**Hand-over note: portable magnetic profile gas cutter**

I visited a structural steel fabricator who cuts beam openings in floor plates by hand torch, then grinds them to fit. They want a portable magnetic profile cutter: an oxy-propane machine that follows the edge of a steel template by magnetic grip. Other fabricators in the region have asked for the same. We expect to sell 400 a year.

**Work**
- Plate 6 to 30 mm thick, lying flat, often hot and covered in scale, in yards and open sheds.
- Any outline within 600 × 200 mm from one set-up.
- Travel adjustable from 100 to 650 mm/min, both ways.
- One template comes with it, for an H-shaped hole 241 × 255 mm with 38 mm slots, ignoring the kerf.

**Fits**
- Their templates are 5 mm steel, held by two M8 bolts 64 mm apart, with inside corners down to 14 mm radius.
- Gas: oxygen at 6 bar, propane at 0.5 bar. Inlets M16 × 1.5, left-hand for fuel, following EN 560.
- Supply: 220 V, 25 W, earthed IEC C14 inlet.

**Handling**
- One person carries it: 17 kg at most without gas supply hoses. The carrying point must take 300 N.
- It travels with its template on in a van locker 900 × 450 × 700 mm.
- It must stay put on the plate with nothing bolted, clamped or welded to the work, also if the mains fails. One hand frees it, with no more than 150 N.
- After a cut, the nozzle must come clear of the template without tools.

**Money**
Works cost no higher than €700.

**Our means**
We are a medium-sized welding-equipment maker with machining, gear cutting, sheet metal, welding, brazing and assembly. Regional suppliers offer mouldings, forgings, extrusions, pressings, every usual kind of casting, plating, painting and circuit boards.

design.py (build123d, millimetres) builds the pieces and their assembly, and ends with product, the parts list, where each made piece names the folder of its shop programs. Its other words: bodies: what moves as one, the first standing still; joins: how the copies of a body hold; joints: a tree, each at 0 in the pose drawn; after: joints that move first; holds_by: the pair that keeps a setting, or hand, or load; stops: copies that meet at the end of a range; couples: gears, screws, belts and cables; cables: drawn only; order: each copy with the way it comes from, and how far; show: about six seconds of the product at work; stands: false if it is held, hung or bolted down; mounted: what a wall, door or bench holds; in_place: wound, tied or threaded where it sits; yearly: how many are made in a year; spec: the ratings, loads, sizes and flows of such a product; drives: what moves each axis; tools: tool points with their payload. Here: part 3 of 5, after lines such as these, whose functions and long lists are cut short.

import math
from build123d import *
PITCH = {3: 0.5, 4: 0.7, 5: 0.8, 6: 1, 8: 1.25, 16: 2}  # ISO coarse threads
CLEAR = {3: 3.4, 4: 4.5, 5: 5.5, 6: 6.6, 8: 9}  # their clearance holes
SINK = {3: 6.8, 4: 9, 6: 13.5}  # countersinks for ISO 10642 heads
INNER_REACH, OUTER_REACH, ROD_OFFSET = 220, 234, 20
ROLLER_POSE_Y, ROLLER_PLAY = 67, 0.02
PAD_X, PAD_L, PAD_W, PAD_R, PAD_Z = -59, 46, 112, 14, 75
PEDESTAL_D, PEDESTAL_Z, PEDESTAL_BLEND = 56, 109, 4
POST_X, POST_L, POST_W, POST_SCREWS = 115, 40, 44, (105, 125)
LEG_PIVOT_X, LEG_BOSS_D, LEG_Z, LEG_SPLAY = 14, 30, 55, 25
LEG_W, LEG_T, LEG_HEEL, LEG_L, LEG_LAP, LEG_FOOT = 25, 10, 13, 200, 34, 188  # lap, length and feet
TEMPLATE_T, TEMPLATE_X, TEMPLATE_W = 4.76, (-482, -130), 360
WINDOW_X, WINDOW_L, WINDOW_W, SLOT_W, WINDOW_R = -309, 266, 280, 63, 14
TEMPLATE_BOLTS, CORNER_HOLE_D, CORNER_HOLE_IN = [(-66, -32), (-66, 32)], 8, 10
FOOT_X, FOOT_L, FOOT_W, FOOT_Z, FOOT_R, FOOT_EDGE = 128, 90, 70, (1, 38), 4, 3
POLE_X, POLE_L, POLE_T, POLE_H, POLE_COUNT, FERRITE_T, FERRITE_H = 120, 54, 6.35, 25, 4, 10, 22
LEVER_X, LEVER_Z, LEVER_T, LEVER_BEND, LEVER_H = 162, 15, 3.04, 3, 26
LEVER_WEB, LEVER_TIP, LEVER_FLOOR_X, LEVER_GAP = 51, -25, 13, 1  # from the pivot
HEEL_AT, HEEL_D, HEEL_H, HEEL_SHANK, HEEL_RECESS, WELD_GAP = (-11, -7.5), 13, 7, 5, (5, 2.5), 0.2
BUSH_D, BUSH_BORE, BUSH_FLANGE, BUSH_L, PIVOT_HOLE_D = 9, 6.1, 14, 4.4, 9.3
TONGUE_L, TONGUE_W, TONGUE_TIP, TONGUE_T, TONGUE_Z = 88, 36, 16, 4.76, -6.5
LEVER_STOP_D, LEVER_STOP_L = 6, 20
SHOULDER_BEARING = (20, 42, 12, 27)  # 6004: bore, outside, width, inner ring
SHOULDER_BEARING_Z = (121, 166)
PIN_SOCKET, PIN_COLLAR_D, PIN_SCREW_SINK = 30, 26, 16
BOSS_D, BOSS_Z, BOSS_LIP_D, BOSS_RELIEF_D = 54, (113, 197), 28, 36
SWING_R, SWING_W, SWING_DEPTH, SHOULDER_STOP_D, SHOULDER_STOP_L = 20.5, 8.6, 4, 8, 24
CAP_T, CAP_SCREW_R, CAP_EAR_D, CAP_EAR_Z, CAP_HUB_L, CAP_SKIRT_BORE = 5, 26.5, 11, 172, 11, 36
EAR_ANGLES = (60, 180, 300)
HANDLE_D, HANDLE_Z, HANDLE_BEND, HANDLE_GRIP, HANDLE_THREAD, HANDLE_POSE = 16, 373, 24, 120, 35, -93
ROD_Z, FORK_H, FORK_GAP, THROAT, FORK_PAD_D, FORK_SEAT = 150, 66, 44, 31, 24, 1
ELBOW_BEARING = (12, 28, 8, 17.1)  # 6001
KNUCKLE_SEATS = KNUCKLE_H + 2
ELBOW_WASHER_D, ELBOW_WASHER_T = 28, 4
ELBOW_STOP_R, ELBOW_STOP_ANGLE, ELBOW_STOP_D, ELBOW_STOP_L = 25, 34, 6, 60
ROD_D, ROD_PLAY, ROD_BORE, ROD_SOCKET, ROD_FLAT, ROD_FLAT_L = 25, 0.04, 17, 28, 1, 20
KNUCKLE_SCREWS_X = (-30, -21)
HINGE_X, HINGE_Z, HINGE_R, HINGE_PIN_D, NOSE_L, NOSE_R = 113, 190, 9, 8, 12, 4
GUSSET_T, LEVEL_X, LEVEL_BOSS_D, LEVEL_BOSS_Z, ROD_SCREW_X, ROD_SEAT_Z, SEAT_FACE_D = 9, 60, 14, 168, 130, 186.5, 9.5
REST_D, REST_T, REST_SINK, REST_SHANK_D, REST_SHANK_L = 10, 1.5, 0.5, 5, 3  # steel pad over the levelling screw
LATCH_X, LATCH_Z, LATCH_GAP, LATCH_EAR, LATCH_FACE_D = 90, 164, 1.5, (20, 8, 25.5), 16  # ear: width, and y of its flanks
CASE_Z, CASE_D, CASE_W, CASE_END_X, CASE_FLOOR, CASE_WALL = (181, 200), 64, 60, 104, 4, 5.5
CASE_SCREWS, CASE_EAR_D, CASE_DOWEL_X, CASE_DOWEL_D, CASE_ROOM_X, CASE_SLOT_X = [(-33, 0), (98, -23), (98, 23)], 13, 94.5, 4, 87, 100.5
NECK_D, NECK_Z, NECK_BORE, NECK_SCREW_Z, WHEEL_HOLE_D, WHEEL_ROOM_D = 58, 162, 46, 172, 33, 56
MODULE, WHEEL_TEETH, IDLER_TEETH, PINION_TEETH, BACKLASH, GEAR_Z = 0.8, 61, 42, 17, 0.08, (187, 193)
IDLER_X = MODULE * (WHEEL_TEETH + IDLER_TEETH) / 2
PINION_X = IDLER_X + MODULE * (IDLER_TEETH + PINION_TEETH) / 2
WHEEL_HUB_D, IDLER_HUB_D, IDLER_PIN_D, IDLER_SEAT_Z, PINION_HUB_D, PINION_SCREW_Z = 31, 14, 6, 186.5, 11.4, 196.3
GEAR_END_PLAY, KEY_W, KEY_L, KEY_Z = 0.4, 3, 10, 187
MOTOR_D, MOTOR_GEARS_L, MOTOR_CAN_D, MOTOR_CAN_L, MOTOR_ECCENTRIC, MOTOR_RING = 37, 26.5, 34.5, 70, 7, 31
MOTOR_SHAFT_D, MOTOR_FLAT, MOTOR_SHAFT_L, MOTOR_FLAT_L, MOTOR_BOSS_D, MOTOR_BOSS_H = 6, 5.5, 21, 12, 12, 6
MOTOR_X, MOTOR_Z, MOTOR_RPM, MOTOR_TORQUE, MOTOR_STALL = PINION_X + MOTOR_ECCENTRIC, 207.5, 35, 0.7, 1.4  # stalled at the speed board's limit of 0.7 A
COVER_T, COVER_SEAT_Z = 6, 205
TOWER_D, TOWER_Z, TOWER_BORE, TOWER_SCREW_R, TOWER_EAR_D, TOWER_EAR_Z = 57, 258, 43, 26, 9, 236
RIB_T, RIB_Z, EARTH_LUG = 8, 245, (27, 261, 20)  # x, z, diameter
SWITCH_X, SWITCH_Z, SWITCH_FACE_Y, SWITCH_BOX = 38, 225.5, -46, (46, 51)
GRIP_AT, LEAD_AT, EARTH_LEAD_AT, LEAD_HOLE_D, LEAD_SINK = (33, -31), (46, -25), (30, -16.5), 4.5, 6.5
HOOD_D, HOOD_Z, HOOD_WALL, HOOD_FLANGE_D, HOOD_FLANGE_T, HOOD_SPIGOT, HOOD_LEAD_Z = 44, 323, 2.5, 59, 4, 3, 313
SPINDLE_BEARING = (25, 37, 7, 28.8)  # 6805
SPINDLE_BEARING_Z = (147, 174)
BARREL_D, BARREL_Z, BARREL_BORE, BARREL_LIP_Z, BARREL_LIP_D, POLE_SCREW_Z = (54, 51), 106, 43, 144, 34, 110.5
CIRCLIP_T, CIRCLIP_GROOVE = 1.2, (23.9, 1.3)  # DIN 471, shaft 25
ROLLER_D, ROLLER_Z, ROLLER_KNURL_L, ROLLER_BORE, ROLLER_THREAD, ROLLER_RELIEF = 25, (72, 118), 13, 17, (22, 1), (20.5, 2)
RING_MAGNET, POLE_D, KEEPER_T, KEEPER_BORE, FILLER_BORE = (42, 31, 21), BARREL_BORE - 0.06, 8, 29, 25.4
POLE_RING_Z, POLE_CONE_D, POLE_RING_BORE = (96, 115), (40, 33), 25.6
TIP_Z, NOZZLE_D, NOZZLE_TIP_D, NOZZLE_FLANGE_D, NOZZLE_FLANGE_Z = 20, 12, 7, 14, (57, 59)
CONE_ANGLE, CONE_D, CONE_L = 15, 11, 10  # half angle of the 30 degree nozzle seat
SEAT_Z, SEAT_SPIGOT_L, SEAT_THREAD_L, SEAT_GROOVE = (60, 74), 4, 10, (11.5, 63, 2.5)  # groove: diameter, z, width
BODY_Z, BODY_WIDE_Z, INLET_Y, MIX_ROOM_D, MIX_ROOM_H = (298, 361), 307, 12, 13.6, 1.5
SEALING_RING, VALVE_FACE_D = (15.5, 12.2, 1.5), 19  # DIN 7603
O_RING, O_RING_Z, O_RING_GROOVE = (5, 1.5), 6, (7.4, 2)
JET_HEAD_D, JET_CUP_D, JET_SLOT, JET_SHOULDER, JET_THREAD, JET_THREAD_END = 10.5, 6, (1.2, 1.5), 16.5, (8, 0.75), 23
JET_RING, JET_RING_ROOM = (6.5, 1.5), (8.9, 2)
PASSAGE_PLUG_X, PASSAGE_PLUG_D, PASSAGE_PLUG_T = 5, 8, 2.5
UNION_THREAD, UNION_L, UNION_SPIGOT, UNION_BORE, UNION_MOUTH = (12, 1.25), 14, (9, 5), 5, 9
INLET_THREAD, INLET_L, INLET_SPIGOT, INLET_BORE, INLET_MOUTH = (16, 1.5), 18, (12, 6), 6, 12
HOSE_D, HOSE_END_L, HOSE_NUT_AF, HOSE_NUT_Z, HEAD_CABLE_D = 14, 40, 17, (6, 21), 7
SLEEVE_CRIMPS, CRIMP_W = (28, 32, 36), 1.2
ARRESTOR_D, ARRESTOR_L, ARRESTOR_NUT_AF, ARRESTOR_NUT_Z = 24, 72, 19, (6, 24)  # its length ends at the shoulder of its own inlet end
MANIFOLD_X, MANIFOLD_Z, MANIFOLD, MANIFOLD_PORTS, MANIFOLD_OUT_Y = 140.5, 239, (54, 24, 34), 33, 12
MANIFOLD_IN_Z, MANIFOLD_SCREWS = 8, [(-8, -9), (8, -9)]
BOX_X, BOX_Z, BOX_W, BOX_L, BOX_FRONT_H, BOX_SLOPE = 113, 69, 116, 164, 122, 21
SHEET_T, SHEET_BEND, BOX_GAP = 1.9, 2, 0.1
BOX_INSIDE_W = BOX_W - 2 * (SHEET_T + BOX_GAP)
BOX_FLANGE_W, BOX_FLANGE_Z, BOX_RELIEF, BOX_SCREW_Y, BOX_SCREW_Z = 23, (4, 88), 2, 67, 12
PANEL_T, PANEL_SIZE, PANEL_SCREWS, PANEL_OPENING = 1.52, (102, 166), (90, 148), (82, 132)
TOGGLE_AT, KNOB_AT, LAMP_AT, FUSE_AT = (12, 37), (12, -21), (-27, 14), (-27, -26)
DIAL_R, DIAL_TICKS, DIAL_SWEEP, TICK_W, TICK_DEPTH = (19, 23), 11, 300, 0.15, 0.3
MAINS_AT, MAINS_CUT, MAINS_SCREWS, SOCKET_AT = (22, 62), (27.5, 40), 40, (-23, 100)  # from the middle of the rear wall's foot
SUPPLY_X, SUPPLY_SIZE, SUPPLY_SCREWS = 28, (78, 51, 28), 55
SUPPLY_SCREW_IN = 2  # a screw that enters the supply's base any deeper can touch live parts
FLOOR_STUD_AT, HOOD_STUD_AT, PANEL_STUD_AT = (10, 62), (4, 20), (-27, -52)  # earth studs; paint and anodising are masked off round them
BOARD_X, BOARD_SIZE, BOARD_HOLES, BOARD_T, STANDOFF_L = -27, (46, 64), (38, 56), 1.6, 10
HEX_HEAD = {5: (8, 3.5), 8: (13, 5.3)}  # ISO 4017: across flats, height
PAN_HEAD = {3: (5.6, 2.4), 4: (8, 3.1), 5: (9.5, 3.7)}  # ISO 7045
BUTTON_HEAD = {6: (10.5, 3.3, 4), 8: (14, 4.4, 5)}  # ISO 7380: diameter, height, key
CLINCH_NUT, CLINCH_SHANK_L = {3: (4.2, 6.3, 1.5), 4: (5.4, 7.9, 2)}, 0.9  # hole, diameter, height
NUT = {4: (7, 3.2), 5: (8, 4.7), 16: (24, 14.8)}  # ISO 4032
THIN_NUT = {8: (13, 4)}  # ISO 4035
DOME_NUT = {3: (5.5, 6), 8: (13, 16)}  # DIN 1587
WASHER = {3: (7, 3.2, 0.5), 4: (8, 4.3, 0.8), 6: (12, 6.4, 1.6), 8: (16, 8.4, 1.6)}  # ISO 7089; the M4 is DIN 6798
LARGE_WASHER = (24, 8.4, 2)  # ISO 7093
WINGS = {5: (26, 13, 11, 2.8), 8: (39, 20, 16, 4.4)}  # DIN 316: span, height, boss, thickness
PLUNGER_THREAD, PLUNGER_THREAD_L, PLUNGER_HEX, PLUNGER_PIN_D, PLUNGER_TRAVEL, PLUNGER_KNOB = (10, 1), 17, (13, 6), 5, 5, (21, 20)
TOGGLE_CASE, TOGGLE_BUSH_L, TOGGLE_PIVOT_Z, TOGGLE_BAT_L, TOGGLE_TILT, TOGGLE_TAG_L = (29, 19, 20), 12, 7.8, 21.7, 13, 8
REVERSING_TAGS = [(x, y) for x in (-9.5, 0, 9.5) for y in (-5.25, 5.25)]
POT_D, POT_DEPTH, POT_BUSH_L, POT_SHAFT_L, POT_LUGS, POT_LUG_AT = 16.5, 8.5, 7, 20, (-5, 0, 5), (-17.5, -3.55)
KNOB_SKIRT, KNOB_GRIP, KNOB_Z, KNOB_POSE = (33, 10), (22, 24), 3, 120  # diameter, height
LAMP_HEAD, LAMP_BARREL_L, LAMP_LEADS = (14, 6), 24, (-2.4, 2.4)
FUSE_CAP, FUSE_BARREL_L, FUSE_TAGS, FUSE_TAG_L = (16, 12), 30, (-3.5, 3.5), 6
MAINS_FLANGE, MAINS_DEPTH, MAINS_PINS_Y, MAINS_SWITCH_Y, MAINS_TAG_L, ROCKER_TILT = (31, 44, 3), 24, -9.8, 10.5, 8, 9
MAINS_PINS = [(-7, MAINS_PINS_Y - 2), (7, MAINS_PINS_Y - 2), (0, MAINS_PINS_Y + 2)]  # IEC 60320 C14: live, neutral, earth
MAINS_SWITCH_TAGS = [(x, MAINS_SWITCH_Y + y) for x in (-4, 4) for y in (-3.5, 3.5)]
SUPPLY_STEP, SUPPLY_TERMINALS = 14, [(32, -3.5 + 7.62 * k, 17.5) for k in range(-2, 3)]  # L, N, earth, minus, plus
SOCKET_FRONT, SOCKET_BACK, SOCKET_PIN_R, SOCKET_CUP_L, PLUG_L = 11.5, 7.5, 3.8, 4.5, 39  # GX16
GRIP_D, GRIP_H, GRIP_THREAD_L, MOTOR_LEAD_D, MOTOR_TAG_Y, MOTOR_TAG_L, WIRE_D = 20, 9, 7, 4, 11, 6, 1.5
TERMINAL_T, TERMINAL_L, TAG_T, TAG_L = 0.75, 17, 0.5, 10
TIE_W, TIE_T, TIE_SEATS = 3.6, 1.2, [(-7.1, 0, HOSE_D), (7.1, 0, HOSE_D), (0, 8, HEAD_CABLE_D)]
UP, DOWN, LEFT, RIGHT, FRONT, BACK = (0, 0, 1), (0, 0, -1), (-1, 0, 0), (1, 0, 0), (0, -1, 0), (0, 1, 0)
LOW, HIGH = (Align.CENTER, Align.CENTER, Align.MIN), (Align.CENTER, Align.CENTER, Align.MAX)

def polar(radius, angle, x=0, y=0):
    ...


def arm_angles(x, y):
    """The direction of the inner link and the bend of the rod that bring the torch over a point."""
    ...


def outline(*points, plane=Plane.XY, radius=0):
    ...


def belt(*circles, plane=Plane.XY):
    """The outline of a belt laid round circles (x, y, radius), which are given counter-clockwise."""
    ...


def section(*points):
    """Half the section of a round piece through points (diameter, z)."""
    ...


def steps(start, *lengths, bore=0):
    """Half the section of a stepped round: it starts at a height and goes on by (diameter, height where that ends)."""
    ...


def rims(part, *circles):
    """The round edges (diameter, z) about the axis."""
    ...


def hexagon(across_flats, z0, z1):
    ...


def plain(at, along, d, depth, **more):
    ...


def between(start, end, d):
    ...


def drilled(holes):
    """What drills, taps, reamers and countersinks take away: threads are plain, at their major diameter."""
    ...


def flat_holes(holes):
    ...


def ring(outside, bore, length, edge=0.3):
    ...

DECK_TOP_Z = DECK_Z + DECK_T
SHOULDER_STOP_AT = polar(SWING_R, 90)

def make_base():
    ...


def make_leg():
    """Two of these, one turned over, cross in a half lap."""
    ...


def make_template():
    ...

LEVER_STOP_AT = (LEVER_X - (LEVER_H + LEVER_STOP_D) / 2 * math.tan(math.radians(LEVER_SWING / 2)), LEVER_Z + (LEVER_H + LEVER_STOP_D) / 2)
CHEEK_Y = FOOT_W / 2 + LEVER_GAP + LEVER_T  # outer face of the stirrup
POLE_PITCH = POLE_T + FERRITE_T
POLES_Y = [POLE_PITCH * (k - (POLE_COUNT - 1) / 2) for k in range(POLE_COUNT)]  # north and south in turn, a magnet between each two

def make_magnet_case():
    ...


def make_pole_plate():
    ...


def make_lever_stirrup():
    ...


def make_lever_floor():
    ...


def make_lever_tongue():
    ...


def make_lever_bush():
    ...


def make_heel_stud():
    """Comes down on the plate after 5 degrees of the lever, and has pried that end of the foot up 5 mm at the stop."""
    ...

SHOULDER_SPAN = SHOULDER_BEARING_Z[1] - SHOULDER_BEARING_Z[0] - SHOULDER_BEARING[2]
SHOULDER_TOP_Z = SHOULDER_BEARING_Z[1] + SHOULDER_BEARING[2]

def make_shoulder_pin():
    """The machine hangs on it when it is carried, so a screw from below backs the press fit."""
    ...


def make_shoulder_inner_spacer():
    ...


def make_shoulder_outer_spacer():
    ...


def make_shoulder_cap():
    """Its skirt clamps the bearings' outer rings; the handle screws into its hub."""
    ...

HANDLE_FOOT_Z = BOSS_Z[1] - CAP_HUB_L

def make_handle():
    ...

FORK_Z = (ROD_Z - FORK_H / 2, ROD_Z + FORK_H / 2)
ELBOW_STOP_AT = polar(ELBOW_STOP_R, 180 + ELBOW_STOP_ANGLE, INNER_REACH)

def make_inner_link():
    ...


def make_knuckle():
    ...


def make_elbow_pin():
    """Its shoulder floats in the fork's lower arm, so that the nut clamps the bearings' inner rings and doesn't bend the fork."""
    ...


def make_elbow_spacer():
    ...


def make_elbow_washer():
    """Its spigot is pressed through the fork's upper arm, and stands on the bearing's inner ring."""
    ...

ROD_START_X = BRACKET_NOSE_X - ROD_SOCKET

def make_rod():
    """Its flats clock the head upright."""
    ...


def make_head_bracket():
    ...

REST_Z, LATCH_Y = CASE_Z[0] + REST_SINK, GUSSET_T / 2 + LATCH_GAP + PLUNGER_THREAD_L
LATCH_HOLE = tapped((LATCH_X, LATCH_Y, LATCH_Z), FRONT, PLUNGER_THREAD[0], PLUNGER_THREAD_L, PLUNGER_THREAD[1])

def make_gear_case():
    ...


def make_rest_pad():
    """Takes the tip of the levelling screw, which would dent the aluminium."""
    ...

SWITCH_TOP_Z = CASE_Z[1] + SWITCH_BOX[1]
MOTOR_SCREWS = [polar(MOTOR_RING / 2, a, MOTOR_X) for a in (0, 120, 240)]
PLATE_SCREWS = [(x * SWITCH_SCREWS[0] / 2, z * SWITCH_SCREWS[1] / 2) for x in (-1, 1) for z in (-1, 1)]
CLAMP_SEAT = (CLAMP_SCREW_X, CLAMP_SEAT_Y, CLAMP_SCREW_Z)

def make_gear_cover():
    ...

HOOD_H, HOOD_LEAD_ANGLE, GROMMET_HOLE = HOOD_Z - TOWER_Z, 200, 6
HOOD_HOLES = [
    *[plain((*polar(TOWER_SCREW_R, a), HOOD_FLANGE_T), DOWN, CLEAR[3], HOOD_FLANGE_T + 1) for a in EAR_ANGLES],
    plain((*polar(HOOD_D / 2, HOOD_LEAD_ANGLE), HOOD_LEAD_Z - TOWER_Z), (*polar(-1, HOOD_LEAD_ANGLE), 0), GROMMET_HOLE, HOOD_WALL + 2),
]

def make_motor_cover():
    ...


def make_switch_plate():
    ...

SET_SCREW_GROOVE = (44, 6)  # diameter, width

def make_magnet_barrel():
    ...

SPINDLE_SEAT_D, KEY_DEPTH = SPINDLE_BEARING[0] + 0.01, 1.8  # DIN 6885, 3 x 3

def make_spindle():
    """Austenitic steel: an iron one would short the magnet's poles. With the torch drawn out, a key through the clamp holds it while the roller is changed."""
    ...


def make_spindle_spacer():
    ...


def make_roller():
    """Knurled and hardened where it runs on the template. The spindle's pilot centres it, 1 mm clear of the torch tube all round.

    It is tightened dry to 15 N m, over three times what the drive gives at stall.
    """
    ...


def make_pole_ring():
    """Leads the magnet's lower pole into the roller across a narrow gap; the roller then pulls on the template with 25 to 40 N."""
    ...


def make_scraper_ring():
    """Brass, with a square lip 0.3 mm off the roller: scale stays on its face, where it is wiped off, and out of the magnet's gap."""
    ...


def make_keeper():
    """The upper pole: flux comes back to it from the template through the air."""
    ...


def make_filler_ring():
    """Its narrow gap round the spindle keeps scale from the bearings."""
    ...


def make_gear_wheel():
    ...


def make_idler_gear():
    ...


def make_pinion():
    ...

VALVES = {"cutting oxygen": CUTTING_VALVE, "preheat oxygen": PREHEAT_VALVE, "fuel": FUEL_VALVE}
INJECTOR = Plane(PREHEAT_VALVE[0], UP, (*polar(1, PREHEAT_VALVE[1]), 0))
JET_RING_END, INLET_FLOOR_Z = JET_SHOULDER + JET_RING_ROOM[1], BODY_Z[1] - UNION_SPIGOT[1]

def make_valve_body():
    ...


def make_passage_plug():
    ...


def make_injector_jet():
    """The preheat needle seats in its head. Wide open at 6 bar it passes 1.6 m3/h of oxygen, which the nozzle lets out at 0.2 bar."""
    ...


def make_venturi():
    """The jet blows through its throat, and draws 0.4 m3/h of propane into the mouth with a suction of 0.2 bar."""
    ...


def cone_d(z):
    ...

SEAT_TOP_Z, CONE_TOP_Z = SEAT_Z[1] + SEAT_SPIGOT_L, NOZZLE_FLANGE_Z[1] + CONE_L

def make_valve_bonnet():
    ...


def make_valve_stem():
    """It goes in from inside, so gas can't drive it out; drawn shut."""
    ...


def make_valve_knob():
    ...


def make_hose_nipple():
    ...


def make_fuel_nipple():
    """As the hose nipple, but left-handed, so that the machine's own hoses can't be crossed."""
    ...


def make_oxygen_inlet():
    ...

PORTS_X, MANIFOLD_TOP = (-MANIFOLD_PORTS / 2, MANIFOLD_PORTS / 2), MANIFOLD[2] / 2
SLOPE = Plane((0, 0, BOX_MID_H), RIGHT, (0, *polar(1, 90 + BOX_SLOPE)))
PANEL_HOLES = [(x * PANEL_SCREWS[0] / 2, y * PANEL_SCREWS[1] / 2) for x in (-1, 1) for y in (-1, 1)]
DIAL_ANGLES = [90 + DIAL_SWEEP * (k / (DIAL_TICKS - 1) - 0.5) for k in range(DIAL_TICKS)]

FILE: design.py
def panel_blank():
    with BuildSketch() as blank:
        RectangleRounded(*PANEL_SIZE, 3)
        for at, d in [(TOGGLE_AT, 12.2), (LAMP_AT, 12.2), (FUSE_AT, 12.2), (KNOB_AT, 7.3), ((KNOB_AT[0] + 7.8, KNOB_AT[1]), 3), (PANEL_STUD_AT, 4), *[(at, CLEAR[4]) for at in PANEL_HOLES]]:
            with Locations(at):
                Circle(d / 2, mode=Mode.SUBTRACT)
    return blank.sketch


def make_panel():
    with BuildPart() as panel:
        extrude(panel_blank(), PANEL_T)
        with BuildSketch(Plane.XY.offset(PANEL_T)):  # the speed dial's ticks
            with Locations(*[Location(polar(sum(DIAL_R) / 2, a, *KNOB_AT), a) for a in DIAL_ANGLES]):
                Rectangle(DIAL_R[1] - DIAL_R[0], TICK_W)
        extrude(amount=-TICK_DEPTH, mode=Mode.SUBTRACT)
    return panel.part


def make_speed_board():
    """A 555 timer chops 24 V through one MOSFET, and a shunt with a transistor cuts each pulse short at 0.7 A, so that the MOSFET stays cool."""
    with BuildPart() as board:
        with BuildSketch():
            Rectangle(*BOARD_SIZE)
            with GridLocations(*BOARD_HOLES, 2, 2):
                Circle(3.2 / 2, mode=Mode.SUBTRACT)
        extrude(amount=BOARD_T)
    return board.part


# ---------------------------------------------------------------- standard parts and bought units


def shank(size, length):
    return section((0, 0), (size, 0), (size, 0.6 * PITCH[size] - length), (size - 1.2 * PITCH[size], -length), (0, -length))


def key_socket(across_flats, z, depth):
    with BuildPart() as socket:
        with BuildSketch(Plane.XY.offset(z)):
            RegularPolygon(across_flats / 2, 6, major_radius=False)
        extrude(amount=-depth)
    return socket.part


def make_hex_bolt(size, length):
    with BuildPart() as bolt:
        add(hexagon(HEX_HEAD[size][0], 0, HEX_HEAD[size][1]))
        revolve(shank(size, length))
    return bolt.part


def make_pan_screw(size, length):
    d, height = PAN_HEAD[size]
    with BuildPart() as screw:
        Cylinder(d / 2, height, align=LOW)
        fillet(rims(screw, (d, height)), 0.55 * height)
        with Locations(*[Location((0, 0, height), (0, 0, a)) for a in (0, 90)]):
            Box(0.55 * d, 0.13 * d, 0.6 * height, align=HIGH, mode=Mode.SUBTRACT)
        revolve(shank(size, length))
    return screw.part


def make_button_screw(size, length):
    d, height, key = BUTTON_HEAD[size]
    with BuildPart() as screw:
        Cylinder(d / 2, height, align=LOW)
        fillet(rims(screw, (d, height)), 0.85 * height)
        add(key_socket(key, height, 0.35 * size), mode=Mode.SUBTRACT)
        revolve(shank(size, length))
    return screw.part


def make_sunk_screw(size, length):
    with BuildPart() as screw:
        revolve(shank(size, length))
        Cone(size / 2, 1.12 * size, 0.62 * size, align=HIGH)
        add(key_socket(0.65 * size, 0, 0.44 * size), mode=Mode.SUBTRACT)
    return screw.part


def make_set_screw(size, length):
    with BuildPart() as screw:
        revolve(shank(size, length))
        add(key_socket(size / 2, 0, min(size, length) / 2), mode=Mode.SUBTRACT)
    return screw.part


def make_wing_screw(size, length):
    span, height, boss, thickness = WINGS[size]
    lobe = 0.165 * span
    with BuildPart() as screw:
        Cone(boss / 2, 0.4 * boss, height / 2, align=LOW)
        for side in (-1, 1):
            extrude(belt((side * boss / 4, 0.25 * height, 0.18 * height), (side * (span / 2 - lobe), height - lobe, lobe), plane=Plane.XZ), thickness / 2, both=True)
        revolve(shank(size, length))
    return screw.part


def make_nut(size, across_flats, height):
    with BuildPart() as nut:
        add(hexagon(across_flats, 0, height))
        Cylinder(size / 2, height, align=LOW, mode=Mode.SUBTRACT)
    return nut.part


def make_clinch_nut(size):
    hole, d, height = CLINCH_NUT[size]
    with BuildPart() as nut:
        revolve(steps(-CLINCH_SHANK_L, (hole, 0), (d, height), bore=size))
    return nut.part


def make_dome_nut(size):
    across_flats, height = DOME_NUT[size]
    dome = 0.95 * across_flats
    with BuildPart() as nut:
        Cylinder(dome / 2, height, align=LOW)
        fillet(rims(nut, (dome, height)), 0.48 * dome)
        add(hexagon(across_flats, 0, 0.8 * size))
        Cylinder(size / 2, 1.2 * size, align=LOW, mode=Mode.SUBTRACT)
    return nut.part


def make_washer(outside, bore, thickness):
    return ring(outside, bore, thickness, 0)


def make_dowel(d, length):
    with BuildPart() as dowel:
        Cylinder(d / 2, length, align=LOW)
        chamfer(dowel.edges().filter_by(GeomType.CIRCLE), d / 10)
    return dowel.part


def make_stud(size, length):
    with BuildPart() as stud:
        Cylinder(size / 2, length, align=LOW)
        chamfer(rims(stud, (size, length)), 0.45)
    return stud.part


def make_inner_ring(bearing):
    bore, _, width, race = bearing
    with BuildPart() as inner:
        add(ring(race, bore, width, 0))
        chamfer(rims(inner, (bore, 0), (bore, width)), 0.2)
    return inner.part


def make_outer_ring(bearing):
    _, outside, width, race = bearing
    with BuildPart() as outer:
        add(ring(outside, race + 0.1, width, 0))
        chamfer(rims(outer, (outside, 0), (outside, width)), 0.2)
        for z in (0, width - 0.3):  # the shields lie below the ring's faces
            revolve(steps(z, (outside - (outside - race) * 0.35, z + 0.3)), mode=Mode.SUBTRACT)
    return outer.part


def make_o_ring(bore, cord):
    with BuildPart() as seal:
        Torus((bore + cord) / 2, cord / 2)
    return seal.part


def make_plunger_body():
    with BuildPart() as body:
        Cylinder(PLUNGER_THREAD[0] / 2, PLUNGER_THREAD_L, align=HIGH)
        chamfer(rims(body, (PLUNGER_THREAD[0], -PLUNGER_THREAD_L)), 0.6)
        add(hexagon(PLUNGER_HEX[0], 0, PLUNGER_HEX[1]))
        revolve(steps(-PLUNGER_THREAD_L, (PLUNGER_PIN_D + 0.06, PLUNGER_HEX[1])), mode=Mode.SUBTRACT)
    return body.part


def make_plunger_pin():
    """With its knob, drawn with the pin out."""
    (d, height), low, tip = PLUNGER_KNOB, PLUNGER_HEX[1] + 0.3, -PLUNGER_THREAD_L - PLUNGER_TRAVEL
    with BuildPart() as pin:
        revolve(steps(tip, (PLUNGER_PIN_D, low)))
        chamfer(rims(pin, (PLUNGER_PIN_D, tip)), 0.4)
        revolve(section((0, low), (0.6 * d, low), (0.6 * d, low + 0.3 * height), (d, low + 0.6 * height), (d, low + height), (0, low + height)))
        fillet(rims(pin, (d, low + height)), 0.3 * height)
    return pin.part


def make_key():
    with BuildPart() as key:
        with BuildSketch():
            SlotOverall(KEY_L, KEY_W)
        extrude(amount=KEY_W)
    return key.part


def make_circlip():
    inner, lug, back, gap = CIRCLIP_GROOVE[0] / 2, 4.4, 3, 4.2
    with BuildPart() as clip:
        with BuildSketch():
            with Locations((0, 0.2 * back)):
                Circle(inner + 0.8 * back)
            Rectangle(gap + 2 * lug, inner + lug, align=(Align.CENTER, Align.MAX))
            Circle(inner + lug, mode=Mode.INTERSECT)
            Circle(inner, mode=Mode.SUBTRACT)
            Rectangle(gap, inner + 2 * lug, align=(Align.CENTER, Align.MAX), mode=Mode.SUBTRACT)
            with Locations(*[polar(inner + lug / 2, a) for a in (-73, -107)]):
                Circle(1, mode=Mode.SUBTRACT)
        extrude(amount=CIRCLIP_T)
    return clip.part


def make_ferrite():
    with BuildPart() as block:
        Box(POLE_L, FERRITE_T, FERRITE_H, align=HIGH)
    return block.part


def make_ring_magnet():
    return ring(*RING_MAGNET)


MOTOR_END = MOTOR_GEARS_L + MOTOR_CAN_L
MOTOR_THREADS = [polar(MOTOR_RING / 2, 30 + 60 * k, 0, -MOTOR_ECCENTRIC) for k in range(6)]


def make_gear_motor():
    with BuildPart() as motor:
        with Locations((0, -MOTOR_ECCENTRIC, 0)):
            Cylinder(MOTOR_D / 2, MOTOR_GEARS_L, align=HIGH)
            Cylinder(MOTOR_CAN_D / 2, MOTOR_END, align=HIGH)
            fillet(motor.edges().group_by(Axis.Z)[0], 2)
            Cylinder(5, MOTOR_END + 2.5, align=HIGH)
        with Locations(*[(side * MOTOR_TAG_Y, -MOTOR_ECCENTRIC, -MOTOR_END) for side in (-1, 1)]):
            Box(0.5, 3, MOTOR_TAG_L, align=HIGH)
        Cylinder(MOTOR_BOSS_D / 2, MOTOR_BOSS_H, align=LOW)
        Cylinder(MOTOR_SHAFT_D / 2 + 0.03, 2 * MOTOR_BOSS_H, mode=Mode.SUBTRACT)
        with Locations(*MOTOR_THREADS):
            Cylinder(3 / 2, 3, align=HIGH, mode=Mode.SUBTRACT)
    return motor.part


def make_motor_shaft():
    with BuildPart() as shaft:
        revolve(steps(0.1 - MOTOR_BOSS_H, (MOTOR_SHAFT_D, MOTOR_SHAFT_L)))
        chamfer(rims(shaft, (MOTOR_SHAFT_D, MOTOR_SHAFT_L)), 0.4)
        with Locations((0, MOTOR_FLAT, MOTOR_SHAFT_L)):
            Box(MOTOR_SHAFT_D, MOTOR_SHAFT_D, MOTOR_FLAT_L, align=HIGH, mode=Mode.SUBTRACT)
    return shaft.part


def make_nozzle():
    """A cutting jet in the middle, with four preheat flames round it. The gas comes premixed, so the cone has two lands, and its seat passes through the roller."""
    (low, high), (_, groove, width) = NOZZLE_FLANGE_Z, SEAT_GROOVE
    with BuildPart() as nozzle:
        revolve(section((2, TIP_Z), (NOZZLE_TIP_D, TIP_Z), (NOZZLE_D, TIP_Z + 20), (NOZZLE_D, low), (NOZZLE_FLANGE_D, low), (NOZZLE_FLANGE_D, high), (CONE_D, high), (cone_d(CONE_TOP_Z), CONE_TOP_Z), (2, CONE_TOP_Z)))
        revolve(steps(groove, (NOZZLE_D, groove + width), bore=4.6), mode=Mode.SUBTRACT)
        add(flat_holes([between((*polar(2.3, a), TIP_Z - 1), (*polar(3.1, a), groove + 1), 1.3) for a in (45, 135, 225, 315)]), mode=Mode.SUBTRACT)
    return nozzle.part


def make_hose_end(left=False):
    """Union nut, tail and crimped sleeve; z counts from the shoulder of the nipple that it is screwed to. A left-hand nut is notched."""
    cone = (UNION_MOUTH - UNION_BORE) / 2 / math.tan(math.radians(30))
    with BuildPart() as end:
        add(hexagon(HOSE_NUT_AF, *HOSE_NUT_Z))
        revolve(steps(HOSE_NUT_Z[1], (10, HOSE_NUT_Z[1] + 3), (HOSE_D + 1.5, HOSE_END_L)))
        for z in SLEEVE_CRIMPS:
            revolve(steps(z - CRIMP_W / 2, (HOSE_D + 2, z + CRIMP_W / 2), bore=HOSE_D + 0.5), mode=Mode.SUBTRACT)
        if left:
            middle = sum(HOSE_NUT_Z) / 2
            revolve(section((HOSE_NUT_AF + 0.4, middle), (HOSE_NUT_AF + 4, middle - 1.2), (HOSE_NUT_AF + 4, middle + 1.2)), mode=Mode.SUBTRACT)
        revolve(steps(HOSE_NUT_Z[0], (UNION_THREAD[0], UNION_L + 1)), mode=Mode.SUBTRACT)
        revolve(section((0, UNION_L - cone / 2), ((UNION_BORE + UNION_MOUTH) / 2, UNION_L - cone / 2), (UNION_MOUTH, UNION_L), (UNION_MOUTH, UNION_L + 2), (0, UNION_L + 2)))
        revolve(steps(0, (UNION_BORE, HOSE_END_L)), mode=Mode.SUBTRACT)
    return end.part


def make_arrestor(left=False):
    """Union nut, body and a new inlet end; z counts from the shoulder of the inlet that it is screwed to. Its sinter and valve aren't drawn."""
    cone = (INLET_MOUTH - INLET_BORE) / 2 / math.tan(math.radians(30))
    with BuildPart() as arrestor:
        add(hexagon(ARRESTOR_NUT_AF, *ARRESTOR_NUT_Z))
        revolve(steps(ARRESTOR_NUT_Z[1], (ARRESTOR_D, ARRESTOR_L)))
        chamfer(rims(arrestor, (ARRESTOR_D, ARRESTOR_NUT_Z[1]), (ARRESTOR_D, ARRESTOR_L)), 1)
        add(Pos(0, 0, ARRESTOR_L) * make_oxygen_inlet())
        if left:
            middle = sum(ARRESTOR_NUT_Z) / 2
            revolve(section((ARRESTOR_NUT_AF + 0.4, middle), (ARRESTOR_NUT_AF + 4, middle - 1.2), (ARRESTOR_NUT_AF + 4, middle + 1.2)), mode=Mode.SUBTRACT)
        revolve(steps(ARRESTOR_NUT_Z[0], (INLET_THREAD[0], INLET_L + 1)), mode=Mode.SUBTRACT)
        revolve(section((0, INLET_L - cone / 2), ((INLET_BORE + INLET_MOUTH) / 2, INLET_L - cone / 2), (INLET_MOUTH, INLET_L), (INLET_MOUTH, INLET_L + 2), (0, INLET_L + 2)))
        revolve(steps(0, (INLET_BORE, ARRESTOR_L + INLET_L)), mode=Mode.SUBTRACT)
    return arrestor.part


def make_inlet_cap():
    with BuildPart() as cap:
        revolve(steps(5, (INLET_THREAD[0] + 4, INLET_L + 2)))
        fillet(rims(cap, (INLET_THREAD[0] + 4, INLET_L + 2)), 2)
        revolve(steps(5, (INLET_THREAD[0], INLET_L)), mode=Mode.SUBTRACT)
    return cap.part


def make_cable_tie():
    with BuildPart() as tie:
        extrude(belt(*[(x, y, d / 2 + 0.1 + TIE_T) for x, y, d in TIE_SEATS]), TIE_W / 2, both=True)
        extrude(belt(*[(x, y, d / 2 + 0.1) for x, y, d in TIE_SEATS]), TIE_W / 2, both=True, mode=Mode.SUBTRACT)
        with Locations((0, -HOSE_D / 2 - 2.4, 0)):
            Box(6, 4.4, 6)
    return tie.part


def make_cord_grip():
    with BuildPart() as grip:
        revolve(steps(-GRIP_THREAD_L, (12, 0), (GRIP_D, GRIP_H - 3), (GRIP_D - 6, GRIP_H), bore=HEAD_CABLE_D))
        fillet(rims(grip, (GRIP_D, GRIP_H - 3), (GRIP_D - 6, GRIP_H)), 1.5)
    return grip.part


def make_grommet():
    with BuildPart() as grommet:
        revolve(steps(-HOOD_WALL - 1.7, (8, -HOOD_WALL - 0.5), (GROMMET_HOLE, 0), (9, 1.5), bore=MOTOR_LEAD_D))
    return grommet.part


def make_ring_terminal():
    with BuildPart() as terminal:
        with BuildSketch():
            Circle(4)
            Rectangle(7, 2.8, align=(Align.MIN, Align.CENTER))
            Circle(4.3 / 2, mode=Mode.SUBTRACT)
        extrude(amount=TERMINAL_T)
        with BuildSketch(Plane.YZ.offset(6.5)):
            with Locations((0, 1.65)):
                Circle(4.3 / 2)
                Circle(1.8 / 2, mode=Mode.SUBTRACT)
        extrude(amount=TERMINAL_L - 6.5)
    return terminal.part


def make_solder_tag():
    with BuildPart() as tag:
        extrude(belt((0, 0, 4), (TAG_L - 2, 0, 2)), TAG_T)
        Cylinder(4.3 / 2, TAG_T, align=LOW, mode=Mode.SUBTRACT)
    return tag.part


def make_toggle(tags):
    with BuildPart() as switch:
        Box(*TOGGLE_CASE, align=HIGH)
        revolve(steps(0, (12, TOGGLE_BUSH_L)))
        chamfer(rims(switch, (12, TOGGLE_BUSH_L)), 0.8)
        revolve(steps(TOGGLE_PIVOT_Z - 4.4, (8.7, TOGGLE_BUSH_L)), mode=Mode.SUBTRACT)
        with Locations(*[(x, y, -TOGGLE_CASE[2]) for x, y in tags]):
            Box(0.8, 6.3, TOGGLE_TAG_L, align=HIGH)
    return switch.part


def make_toggle_bat():
    with BuildPart() as bat:
        Sphere(4.3)
        Cone(2, 2.9, TOGGLE_BAT_L - 3, align=LOW)
        with Locations((0, 0, TOGGLE_BAT_L - 3)):
            Sphere(3)
    return bat.part


def make_potentiometer():
    reach, z = POT_LUG_AT
    with BuildPart() as pot:
        revolve(steps(-POT_DEPTH, (POT_D, 0), (7, POT_BUSH_L)))
        revolve(steps(-1.5, (6.1, POT_BUSH_L)), mode=Mode.SUBTRACT)
        with Locations(*[(x, reach / 2 - 2, z) for x in POT_LUGS]):
            Box(2.2, -reach - 4, 0.5)
        with Locations((0, reach / 2, z + 0.95)):
            Box(14, 7.5, 1.4)
        with Locations((7.8, 0, 0.2)):
            Box(0.9, 2.4, 2)
    return pot.part


def make_potentiometer_shaft():
    with BuildPart() as shaft:
        revolve(steps(-1.4, (6, POT_SHAFT_L)))
        with Locations((0, 4.5, POT_SHAFT_L)):
            Box(6, 6, 10, align=HIGH, mode=Mode.SUBTRACT)
    return shaft.part


def make_speed_knob():
    (skirt, skirt_h), (grip, height), depth = KNOB_SKIRT, KNOB_GRIP, POT_SHAFT_L - KNOB_Z
    with BuildPart() as knob:
        revolve(section((0, 0), (skirt, 0), (skirt, 3), (grip + 4, skirt_h), (grip + 1, skirt_h), (grip - 1, height), (0, height)))
        fillet(rims(knob, (grip - 1, height)), 1.5)
        with Locations((0, 0, 3)):
            with PolarLocations(grip / 2 + 4.5, 8, 22.5):
                Cylinder(5, height, align=LOW, mode=Mode.SUBTRACT)
        with Locations((0, grip / 4, height)):
            Box(1, grip / 2, 0.4, align=HIGH, mode=Mode.SUBTRACT)  # the pointer
        revolve(steps(0, (14, POT_BUSH_L - KNOB_Z + 0.5), (6, depth - 9.5)), mode=Mode.SUBTRACT)
        with BuildSketch():
            Circle(3)
            with Locations((0, 4.5)):
                Rectangle(6, 6, mode=Mode.SUBTRACT)
        extrude(amount=depth, mode=Mode.SUBTRACT)
    return knob.part


def make_lamp():
    d, height = LAMP_HEAD
    with BuildPart() as lamp:
        revolve(steps(-LAMP_BARREL_L, (12, 0), (d, height - 2), (d - 4, height + 2)))
        fillet(rims(lamp, (d - 4, height + 2)), 3)
        chamfer(rims(lamp, (d, height - 2)), 0.7)
    return lamp.part


def make_fuse_holder():
    d, height = FUSE_CAP
    with BuildPart() as holder:
        revolve(steps(-FUSE_BARREL_L, (10.5, -12), (12, 0), (d, 3), (d - 3, height)))
        chamfer(rims(holder, (d - 3, height)), 1)
        with Locations((0, 0, height)):
            Box(d - 6, 1.2, 1.2, align=HIGH, mode=Mode.SUBTRACT)
        with Locations(*[(x, 0, -FUSE_BARREL_L) for x in FUSE_TAGS]):
            Box(0.5, 4.8, FUSE_TAG_L, align=HIGH)
    return holder.part

def make_power_supply():
    length, width, height = SUPPLY_SIZE
    x, y, z = SUPPLY_TERMINALS[2]
    with BuildPart() as supply:
        Box(length, width, 1.5, align=LOW)
        with Locations((-SUPPLY_STEP / 2, 0, 0)):
            Box(length - SUPPLY_STEP, width, height, align=LOW)
        with Locations((x - 1, y, 0)):
            Box(SUPPLY_STEP - 2, 39.6, z - 2.5, align=LOW)
            with GridLocations(0, 7.62, 1, 6):
                Box(SUPPLY_STEP - 2, 1.5, height - 5, align=LOW)
        with Locations(*SUPPLY_TERMINALS):
            Cylinder(2.6, 2.5, align=HIGH)
        with Locations((-SUPPLY_STEP / 2, 0, height)):
            with GridLocations(8, 8, 6, 4):
                Cylinder(2.5, 1, align=HIGH, mode=Mode.SUBTRACT)
        with GridLocations(SUPPLY_SCREWS, 0, 2, 1):
            Cylinder(3 / 2, SUPPLY_SCREW_IN, align=LOW, mode=Mode.SUBTRACT)
    return supply.part


def make_mains_inlet():
    wide, high, thick = MAINS_FLANGE
    with BuildPart() as inlet:
        corners = [(x * (wide / 2 - 2), y * (high / 2 - 2), 2) for x, y in ((1, 1), (-1, 1), (-1, -1), (1, -1))]
        extrude(belt((MAINS_SCREWS / 2, 0, 5), *corners[:2], (-MAINS_SCREWS / 2, 0, 5), *corners[2:]), thick)
        with BuildSketch():
            RectangleRounded(MAINS_CUT[0] - 0.4, MAINS_CUT[1] - 0.4, 2.3)
        extrude(amount=-MAINS_DEPTH)
        with BuildSketch(Plane.XY.offset(thick)):
            with Locations((0, MAINS_PINS_Y)):
                Polygon((-12.3, -8.3), (12.3, -8.3), (12.3, 3.3), (7.3, 8.3), (-7.3, 8.3), (-12.3, 3.3), align=None)
        extrude(amount=-16.5, mode=Mode.SUBTRACT)
        with Locations(*[(x, y, thick - 1.5) for x, y in MAINS_PINS]):
            Box(2, 4, 15.5, align=HIGH)
        with Locations(*[(x, y, -MAINS_DEPTH) for x, y in MAINS_PINS + MAINS_SWITCH_TAGS]):
            Box(0.8, 4.8, MAINS_TAG_L, align=HIGH)
        with Locations((0, MAINS_SWITCH_Y, thick)):
            Box(19.2, 13, 9, align=HIGH, mode=Mode.SUBTRACT)
        add(drilled([plain((side * MAINS_SCREWS / 2, 0, thick), DOWN, CLEAR[3], thick, countersink=SINK[3]) for side in (-1, 1)]), mode=Mode.SUBTRACT)
    return inlet.part


def make_mains_rocker():
    with BuildPart() as rocker:
        extrude(outline((-8.8, 3.2), (0, 1.8), (8.8, 3.2), (8.2, -3), (-8.2, -3), plane=Plane.XZ), 6.3, both=True)
    return rocker.part


SOCKET_PINS = [polar(SOCKET_PIN_R, a) for a in (30, 150, 270)]


def make_socket():
    with BuildPart() as socket:
        revolve(steps(-SOCKET_BACK, (16, -2.5), (19, 0), (16, SOCKET_FRONT)))
        revolve(steps(1, (13.2, SOCKET_FRONT)), mode=Mode.SUBTRACT)
        with Locations(*[(x, y, -SOCKET_BACK - SOCKET_CUP_L) for x, y in SOCKET_PINS]):
            Cylinder(1, SOCKET_BACK + SOCKET_CUP_L + SOCKET_FRONT - 2, align=LOW)
    return socket.part


def make_plug():
    """Drawn from the back of the wall that its socket sits in."""
    with BuildPart() as plug:
        revolve(steps(4.5, (19, 15), (17, PLUG_L - 10), (11, PLUG_L + 1)))
        chamfer(rims(plug, (17, PLUG_L - 10)), 2.5)
        with Locations((0, 0, PLUG_L - 2.5)):
            Box(17, 5, 5)
        revolve(steps(4.5, (16, SOCKET_FRONT)), mode=Mode.SUBTRACT)
        revolve(steps(1.2, (12.9, SOCKET_FRONT)))
        revolve(steps(PLUG_L - 10, (HEAD_CABLE_D, PLUG_L + 1)), mode=Mode.SUBTRACT)
        with Locations(*SOCKET_PINS):
            Cylinder(1.03, SOCKET_FRONT, align=LOW, mode=Mode.SUBTRACT)
    return plug.part


# ---------------------------------------------------------------- where everything stands


def on(place, point, way=UP, x=None):
    """A place in a frame, whose z looks the given way."""
    return place * Location(Plane(origin=point, x_dir=x, z_dir=way))


WORLD = Location()
TONGUES_X = (WINDOW_X - WINDOW_L / 2 + SLOT_W, WINDOW_X + WINDOW_L / 2 - SLOT_W)  # the flanks of the template's tongues
SHOULDER_POSE, ELBOW_POSE = arm_angles(TONGUES_X[0] - ROLLER_D / 2 - ROLLER_PLAY, ROLLER_POSE_Y)
LINK = Rot(0, 0, SHOULDER_POSE)
ELBOW = LINK * Pos(INNER_REACH, 0, 0)
OUTER = ELBOW * Rot(0, 0, ELBOW_POSE - 180)
HEAD = OUTER * Pos(-OUTER_REACH, ROD_OFFSET, 0)
BOX = Pos(BOX_X, 0, BOX_Z)
PANEL = BOX * Location(SLOPE)
LEVER = Pos(LEVER_X, 0, LEVER_Z)
LEGS = [Pos(LEG_PIVOT_X, 0, LEG_Z - LEG_T / 2) * Rot(0, 0, 180 + side * LEG_SPLAY) for side in (-1, 1)]
LEG_SCREW, CLAMP_SCREW = on(WORLD, (LEG_PIVOT_X, 0, LEG_Z - LEG_T), DOWN, BACK), on(HEAD, CLAMP_SEAT, FRONT, (1, 0, -1))
MOTOR = on(HEAD, (PINION_X, 0, MOTOR_Z), DOWN, FRONT)
PINION = HEAD * Pos(PINION_X, 0, 0) * Rot(0, 0, 180)
HOOD = HEAD * Pos(MOTOR_X, 0, TOWER_Z)
GROMMET = on(HOOD, HOOD_HOLES[-1]["at"], (*polar(1, HOOD_LEAD_ANGLE), 0))
LATCH, LATCH_BITE = on(HEAD, LATCH_HOLE["at"], BACK, RIGHT), PLUNGER_TRAVEL - LATCH_GAP
GRIP = HEAD * Pos(*GRIP_AT, SWITCH_TOP_Z)
SWITCH = on(HEAD, (SWITCH_X, SWITCH_FACE_Y, SWITCH_Z), FRONT, RIGHT)
RUN_SWITCH, RUN_TAGS = SWITCH * Rot(0, 0, 90), REVERSING_TAGS[:4]
EARTH_TAG = on(HEAD, (EARTH_LUG[0], -RIB_T / 2, EARTH_LUG[1]), FRONT, UP)
VALVE_FACES = [on(HEAD, at, (*polar(1, way), 0), UP) for at, way in VALVES.values()]
VALVE_PLACES = [face * Pos(0, 0, SEALING_RING[2]) for face in VALVE_FACES]
INJECTOR_PLACE = HEAD * Location(INJECTOR)
MANIFOLD_PLACE = Pos(MANIFOLD_X, BOX_L / 2, MANIFOLD_Z)
NIPPLES = [*[HEAD * Pos(0, y, BODY_Z[1]) for y in (-INLET_Y, INLET_Y)], *[MANIFOLD_PLACE * Pos(x, MANIFOLD_OUT_Y, MANIFOLD_TOP) for x in PORTS_X]]
FUEL_NIPPLES, OXYGEN_NIPPLES = NIPPLES[::2], NIPPLES[1::2]  # on the torch, on the distributor
FUEL_INLET, OXYGEN_INLET = [on(MANIFOLD_PLACE, (x, MANIFOLD[1], MANIFOLD_IN_Z), BACK) for x in PORTS_X]
DIRECTION_SWITCH, POT, LAMP, FUSE = PANEL * Pos(*TOGGLE_AT), PANEL * Pos(*KNOB_AT), PANEL * Pos(*LAMP_AT, PANEL_T), PANEL * Pos(*FUSE_AT, PANEL_T)
SUPPLY = BOX * Pos(SUPPLY_X, 0, SHEET_T) * Rot(0, 0, 90)
SUPPLY_WASHERS = [on(SUPPLY, (side * SUPPLY_SCREWS / 2, 0, -SHEET_T), DOWN) for side in (-1, 1)]
BOARD = BOX * Pos(BOARD_X, 0, STANDOFF_L)
MAINS = on(BOX, (MAINS_AT[0], BOX_L / 2, MAINS_AT[1]), BACK, LEFT)
SOCKET = on(BOX, (SOCKET_AT[0], BOX_L / 2 - SHEET_T, SOCKET_AT[1]), BACK, LEFT)
STUDS = [BOX * Pos(*FLOOR_STUD_AT), on(BOX, (HOOD_STUD_AT[0], BOX_L / 2, HOOD_STUD_AT[1]), FRONT, LEFT), on(PANEL, (*PANEL_STUD_AT, PANEL_T), DOWN, RIGHT)]
EARTH_WASHERS = [stud * Pos(0, 0, sheet) for stud, sheet in zip(STUDS, (SHEET_T, SHEET_T, PANEL_T))]
TERMINALS = [washer * Pos(0, 0, WASHER[4][2]) for washer in EARTH_WASHERS]
TERMINALS += [TERMINALS[0] * Pos(0, 0, TERMINAL_T + NUT[4][1]) * Rot(0, 0, 180)]  # the incoming earth lies lowest, under a nut of its own
HOOD_NUTS = [
    *[on(PANEL, (x, y, -SHEET_T), DOWN) for x, y in PANEL_HOLES],
    *[on(BOX, (x * (BOX_INSIDE_W / 2 - SHEET_T), y * BOX_SCREW_Y, BOX_SCREW_Z), (-x, 0, 0)) for x in (-1, 1) for y in (-1, 1)],
]
TIES = [on(HEAD, (4, -1, 446), (0.05, 0, 1), FRONT), on(WORLD, (-185, 80, 555), (1, 0.05, 0.1), BACK) * Rot(0, 0, -100), on(WORLD, (MANIFOLD_X, 96, 351), DOWN, RIGHT)]
TEMPLATE_TOP_Z, ROD_FLAT_Z = PAD_Z + TEMPLATE_T, ROD_D / 2 - ROD_FLAT
SIDES = (-1, 1)

if __name__ == "__main__":
    leg, pole_plate, ferrite, lever_bush, heel_stud = make_leg(), make_pole_plate(), make_ferrite(), make_lever_bush(), make_heel_stud()
    bonnet, stem, knob, o_ring = make_valve_bonnet(), make_valve_stem(), make_valve_knob(), make_o_ring(*O_RING)
    hose_nipple, fuel_nipple, hose_end, fuel_hose_end = make_hose_nipple(), make_fuel_nipple(), make_hose_end(), make_hose_end(left=True)
    bat, tie, inlet_cap, terminal = make_toggle_bat(), make_cable_tie(), make_inlet_cap(), make_ring_terminal()
    shoulder_inner, shoulder_outer = make_inner_ring(SHOULDER_BEARING), make_outer_ring(SHOULDER_BEARING)
    elbow_inner, elbow_outer = make_inner_ring(ELBOW_BEARING), make_outer_ring(ELBOW_BEARING)
    spindle_inner, spindle_outer = make_inner_ring(SPINDLE_BEARING), make_outer_ring(SPINDLE_BEARING)
    elbow_bearings_z = (ROD_Z - KNUCKLE_SEATS / 2, ROD_Z + KNUCKLE_SEATS / 2 - ELBOW_BEARING[2])
    assembly = Compound(children=[
        WORLD * make_base(),  # Base-1
        LEGS[0] * leg,  # Leg-1
        LEGS[1] * Rot(180, 0, 0) * leg,  # Leg-2
        LEG_SCREW * make_wing_screw(8, 25),  # Leg wing screw-1
        *[on(place, (LEG_FOOT, 0, HEX_HEAD[8][1] - LEG_Z + LEG_T / 2), DOWN) * make_hex_bolt(8, 50) for place in LEGS],  # Foot bolt
        *[on(place, (LEG_FOOT, 0, -LEG_T / 2), DOWN) * make_nut(8, *THIN_NUT[8]) for place in LEGS],  # Foot nut
        Pos(0, 0, PAD_Z) * make_template(),  # Template-1
        *[Pos(x, y, TEMPLATE_TOP_Z) * make_washer(*WASHER[8]) for x, y in TEMPLATE_BOLTS],  # Template washer
        *[Pos(x, y, TEMPLATE_TOP_Z + WASHER[8][2]) * make_wing_screw(8, 20) for x, y in TEMPLATE_BOLTS],  # Template wing screw
        WORLD * make_magnet_case(),  # Magnet case-1
        *[on(WORLD, (POLE_X, y + POLE_T / 2, POLE_H / 2), FRONT, RIGHT) * pole_plate for y in POLES_Y],  # Pole plate
        *[Pos(POLE_X, y + POLE_PITCH / 2, POLE_H) * ferrite for y in POLES_Y[:-1]],  # Ferrite block
        *[Pos(x, 0, DECK_TOP_Z) * make_sunk_screw(6, 40) for x in POST_SCREWS],  # Magnet screw
        on(WORLD, (LEVER_STOP_AT[0], CHEEK_Y + 0.5, LEVER_STOP_AT[1]), FRONT) * make_dowel(LEVER_STOP_D, LEVER_STOP_L),  # Lever stop-1
        LEVER * make_lever_stirrup(),  # Lever stirrup-1
        LEVER * Pos(0, 0, -LEVER_H / 2) * make_lever_floor(),  # Lever floor-1
        LEVER * Pos(LEVER_WEB, 0, TONGUE_Z) * make_lever_tongue(),  # Lever tongue-1
        *[on(LEVER, (HEEL_AT[0], side * CHEEK_Y, HEEL_AT[1]), (0, side, 0)) * heel_stud for side in SIDES],  # Heel stud
        *[on(LEVER, (0, side * FOOT_W / 2, 0), (0, side, 0)) * lever_bush for side in SIDES],  # Lever bush
        *[on(LEVER, (0, side * (FOOT_W / 2 + BUSH_L), 0), (0, side, 0)) * make_washer(*WASHER[6]) for side in SIDES],  # Lever washer
        *[on(LEVER, (0, side * (FOOT_W / 2 + BUSH_L + WASHER[6][2]), 0), (0, side, 0)) * make_button_screw(6, 16) for side in SIDES],  # Lever screw
        Pos(0, 0, PEDESTAL_Z) * make_shoulder_pin(),  # Shoulder pin-1
        on(WORLD, (0, 0, LEG_Z + (PIN_SCREW_SINK - SINK[6]) / 2), DOWN) * make_sunk_screw(6, 30),  # Pin screw-1
        Pos(*SHOULDER_STOP_AT, BOSS_Z[0] + SWING_DEPTH - 1 - SHOULDER_STOP_L) * make_dowel(SHOULDER_STOP_D, SHOULDER_STOP_L),  # Shoulder stop-1
        *[Pos(0, 0, z) * shoulder_inner for z in SHOULDER_BEARING_Z],  # Shoulder bearing inner ring
        *[Pos(0, 0, z) * shoulder_outer for z in SHOULDER_BEARING_Z],  # Shoulder bearing outer ring
        Pos(0, 0, SHOULDER_BEARING_Z[1] - SHOULDER_SPAN) * make_shoulder_inner_spacer(),  # Shoulder inner spacer-1
        Pos(0, 0, SHOULDER_BEARING_Z[1] - SHOULDER_SPAN) * make_shoulder_outer_spacer(),  # Shoulder outer spacer-1
        Pos(0, 0, SHOULDER_TOP_Z) * make_washer(*LARGE_WASHER),  # Shoulder washer-1
        Pos(0, 0, SHOULDER_TOP_Z + LARGE_WASHER[2]) * make_button_screw(8, 16),  # Shoulder bolt-1
        LINK * make_inner_link(),  # Inner link-1
        LINK * Pos(0, 0, BOSS_Z[1]) * make_shoulder_cap(),  # Shoulder cap-1
        *[LINK * Pos(*polar(CAP_SCREW_R, a), BOSS_Z[1] + CAP_T) * make_sunk_screw(4, 12) for a in EAR_ANGLES],  # Cap screw
        Pos(0, 0, HANDLE_FOOT_Z) * Rot(0, 0, HANDLE_POSE) * make_handle(),  # Handle-1
        Pos(0, 0, BOSS_Z[1] + CAP_T) * make_nut(HANDLE_D, *NUT[HANDLE_D]),  # Handle nut-1
        LINK * Pos(*ELBOW_STOP_AT, FORK_Z[1] - ELBOW_STOP_L) * make_dowel(ELBOW_STOP_D, ELBOW_STOP_L),  # Elbow stop-1
        ELBOW * Pos(0, 0, FORK_Z[0] + FORK_SEAT) * make_elbow_pin(),  # Elbow pin-1
        *[ELBOW * Pos(0, 0, z) * elbow_inner for z in elbow_bearings_z],  # Elbow bearing inner ring
        *[ELBOW * Pos(0, 0, z) * elbow_outer for z in elbow_bearings_z],  # Elbow bearing outer ring
        ELBOW * Pos(0, 0, elbow_bearings_z[0] + ELBOW_BEARING[2]) * make_elbow_spacer(),  # Elbow spacer-1
        ELBOW * Pos(0, 0, FORK_Z[1] - FORK_SEAT) * make_elbow_washer(),  # Elbow washer-1
        ELBOW * Pos(0, 0, FORK_Z[1] - FORK_SEAT + ELBOW_WASHER_T) * make_dome_nut(8),  # Elbow nut-1
        OUTER * make_knuckle(),  # Knuckle-1
        *[on(OUTER, (x, ROD_OFFSET, ROD_Z - ROD_FLAT_Z - 6), DOWN) * make_set_screw(5, 6) for x in KNUCKLE_SCREWS_X],  # Knuckle screw
        on(HEAD, (ROD_START_X, 0, ROD_Z), RIGHT, UP) * make_rod(),  # Rod-1
        HEAD * make_head_bracket(),  # Head bracket-1
        HEAD * Pos(ROD_SCREW_X, 0, ROD_Z + ROD_FLAT_Z + 35) * make_hex_bolt(5, 35),  # Rod screw-1
        on(HEAD, (LEVEL_X, 0, REST_Z - REST_T - 20), DOWN) * make_hex_bolt(5, 20),  # Levelling screw-1
        HEAD * Pos(ROD_SCREW_X, 0, ROD_SEAT_Z) * make_nut(5, *NUT[5]),  # Lock nut-1
        on(HEAD, (LEVEL_X, 0, LEVEL_BOSS_Z), DOWN) * make_nut(5, *NUT[5]),  # Lock nut-2
        on(HEAD, (HINGE_X, -CASE_W / 2, HINGE_Z), BACK) * make_dowel(HINGE_PIN_D, CASE_W),  # Hinge pin-1
        HEAD * make_gear_case(),  # Gear case-1
        HEAD * Pos(LEVEL_X, 0, REST_Z) * make_rest_pad(),  # Rest pad-1
        LATCH * make_plunger_body(),  # Latch body-1
        LATCH * Pos(0, 0, LATCH_BITE) * make_plunger_pin(),  # Latch pin-1
        HEAD * make_magnet_barrel(),  # Magnet barrel-1
        *[on(HEAD, (*polar(SET_SCREW_GROOVE[0] / 2 + 8, a), NECK_SCREW_Z), (*polar(1, a), 0)) * make_set_screw(4, 8) for a in EAR_ANGLES[::2]],  # Neck screw
        on(HEAD, (-SET_SCREW_GROOVE[0] / 2 - 10, 0, NECK_SCREW_Z), LEFT) * make_pan_screw(4, 10),  # Neck clamp screw-1
        HEAD * Pos(0, 0, BARREL_LIP_Z - KEEPER_T) * make_keeper(),  # Keeper-1
        HEAD * Pos(0, 0, BARREL_LIP_Z - KEEPER_T) * make_filler_ring(),  # Filler ring-1
        HEAD * Pos(0, 0, POLE_RING_Z[1]) * make_ring_magnet(),  # Ring magnet-1
        HEAD * make_pole_ring(),  # Pole ring-1
        HEAD * Pos(0, 0, POLE_RING_Z[0]) * make_scraper_ring(),  # Scraper ring-1
        on(HEAD, (POLE_D / 2 + 6, 0, POLE_SCREW_Z), RIGHT) * make_set_screw(4, 6),  # Pole screw-1
        *[HEAD * Pos(0, 0, z) * spindle_inner for z in SPINDLE_BEARING_Z],  # Spindle bearing inner ring
        *[HEAD * Pos(0, 0, z) * spindle_outer for z in SPINDLE_BEARING_Z],  # Spindle bearing outer ring
        HEAD * Pos(0, 0, SPINDLE_BEARING_Z[0] + SPINDLE_BEARING[2]) * make_spindle_spacer(),  # Spindle spacer-1
        HEAD * make_spindle(),  # Spindle-1
        HEAD * make_roller(),  # Roller-1
        on(HEAD, (SPINDLE_BEARING[0] / 2 - KEY_DEPTH, 0, KEY_Z), RIGHT, UP) * make_key(),  # Key-1
        HEAD * make_gear_wheel(),  # Gear wheel-1
        HEAD * Pos(0, 0, GEAR_Z[1]) * make_circlip(),  # Circlip-1
        HEAD * Pos(IDLER_X, 0, CASE_Z[0]) * make_dowel(IDLER_PIN_D, 24),  # Idler pin-1
        HEAD * Pos(IDLER_X, 0, 0) * Rot(0, 0, 180 / IDLER_TEETH) * make_idler_gear(),  # Idler gear-1
        PINION * make_pinion(),  # Pinion-1
        on(PINION, (MOTOR_FLAT - MOTOR_SHAFT_D / 2 + 3, 0, PINION_SCREW_Z), RIGHT) * make_set_screw(3, 3),  # Pinion screw-1
        HEAD * Pos(CASE_DOWEL_X, 0, CASE_Z[1] - 8) * make_dowel(CASE_DOWEL_D, 12),  # Case dowel-1
        HEAD * make_gear_cover(),  # Gear cover-1
        *[HEAD * Pos(x, y, COVER_SEAT_Z) * make_pan_screw(4, 12) for x, y in CASE_SCREWS],  # Case screw
        MOTOR * make_gear_motor(),  # Gear motor-1
        MOTOR * make_motor_shaft(),  # Motor shaft-1
        *[on(HEAD, (x, y, CASE_Z[1]), DOWN) * make_sunk_screw(3, 10) for x, y in MOTOR_SCREWS],  # Motor screw
        HOOD * make_motor_cover(),  # Motor cover-1
        *[HOOD * Pos(*polar(TOWER_SCREW_R, a), HOOD_FLANGE_T) * make_pan_screw(3, 10) for a in EAR_ANGLES],  # Motor cover screw
        GROMMET * make_grommet(),  # Grommet-1
        GRIP * make_cord_grip(),  # Cord grip-1
        EARTH_TAG * make_solder_tag(),  # Earth tag-1
        EARTH_TAG * Pos(0, 0, TAG_T) * make_pan_screw(4, 8),  # Earth screw-1
        SWITCH * make_switch_plate(),  # Switch plate-1
        *[SWITCH * Pos(x, y, PANEL_T) * make_pan_screw(3, 8) for x, y in PLATE_SCREWS],  # Switch plate screw
        RUN_SWITCH * make_toggle(RUN_TAGS),  # Run switch-1
        RUN_SWITCH * Pos(0, 0, TOGGLE_PIVOT_Z) * Rot(0, -TOGGLE_TILT, 0) * bat,  # Run switch bat-1
        *[place * Pos(0, 0, PANEL_T) * make_nut(12, 14, 2.5) for place in (RUN_SWITCH, DIRECTION_SWITCH)],  # Switch nut
        CLAMP_SCREW * make_wing_screw(5, 25),  # Clamp wing screw-1
        HEAD * make_valve_body(),  # Valve body-1
        HEAD * Pos(PASSAGE_PLUG_X, 0, BODY_Z[1]) * make_passage_plug(),  # Passage plug-1
        INJECTOR_PLACE * make_venturi(),  # Venturi-1
        INJECTOR_PLACE * make_injector_jet(),  # Injector jet-1
        INJECTOR_PLACE * Pos(0, 0, -(JET_SHOULDER + JET_RING_END) / 2) * make_o_ring(*JET_RING),  # Injector O-ring-1
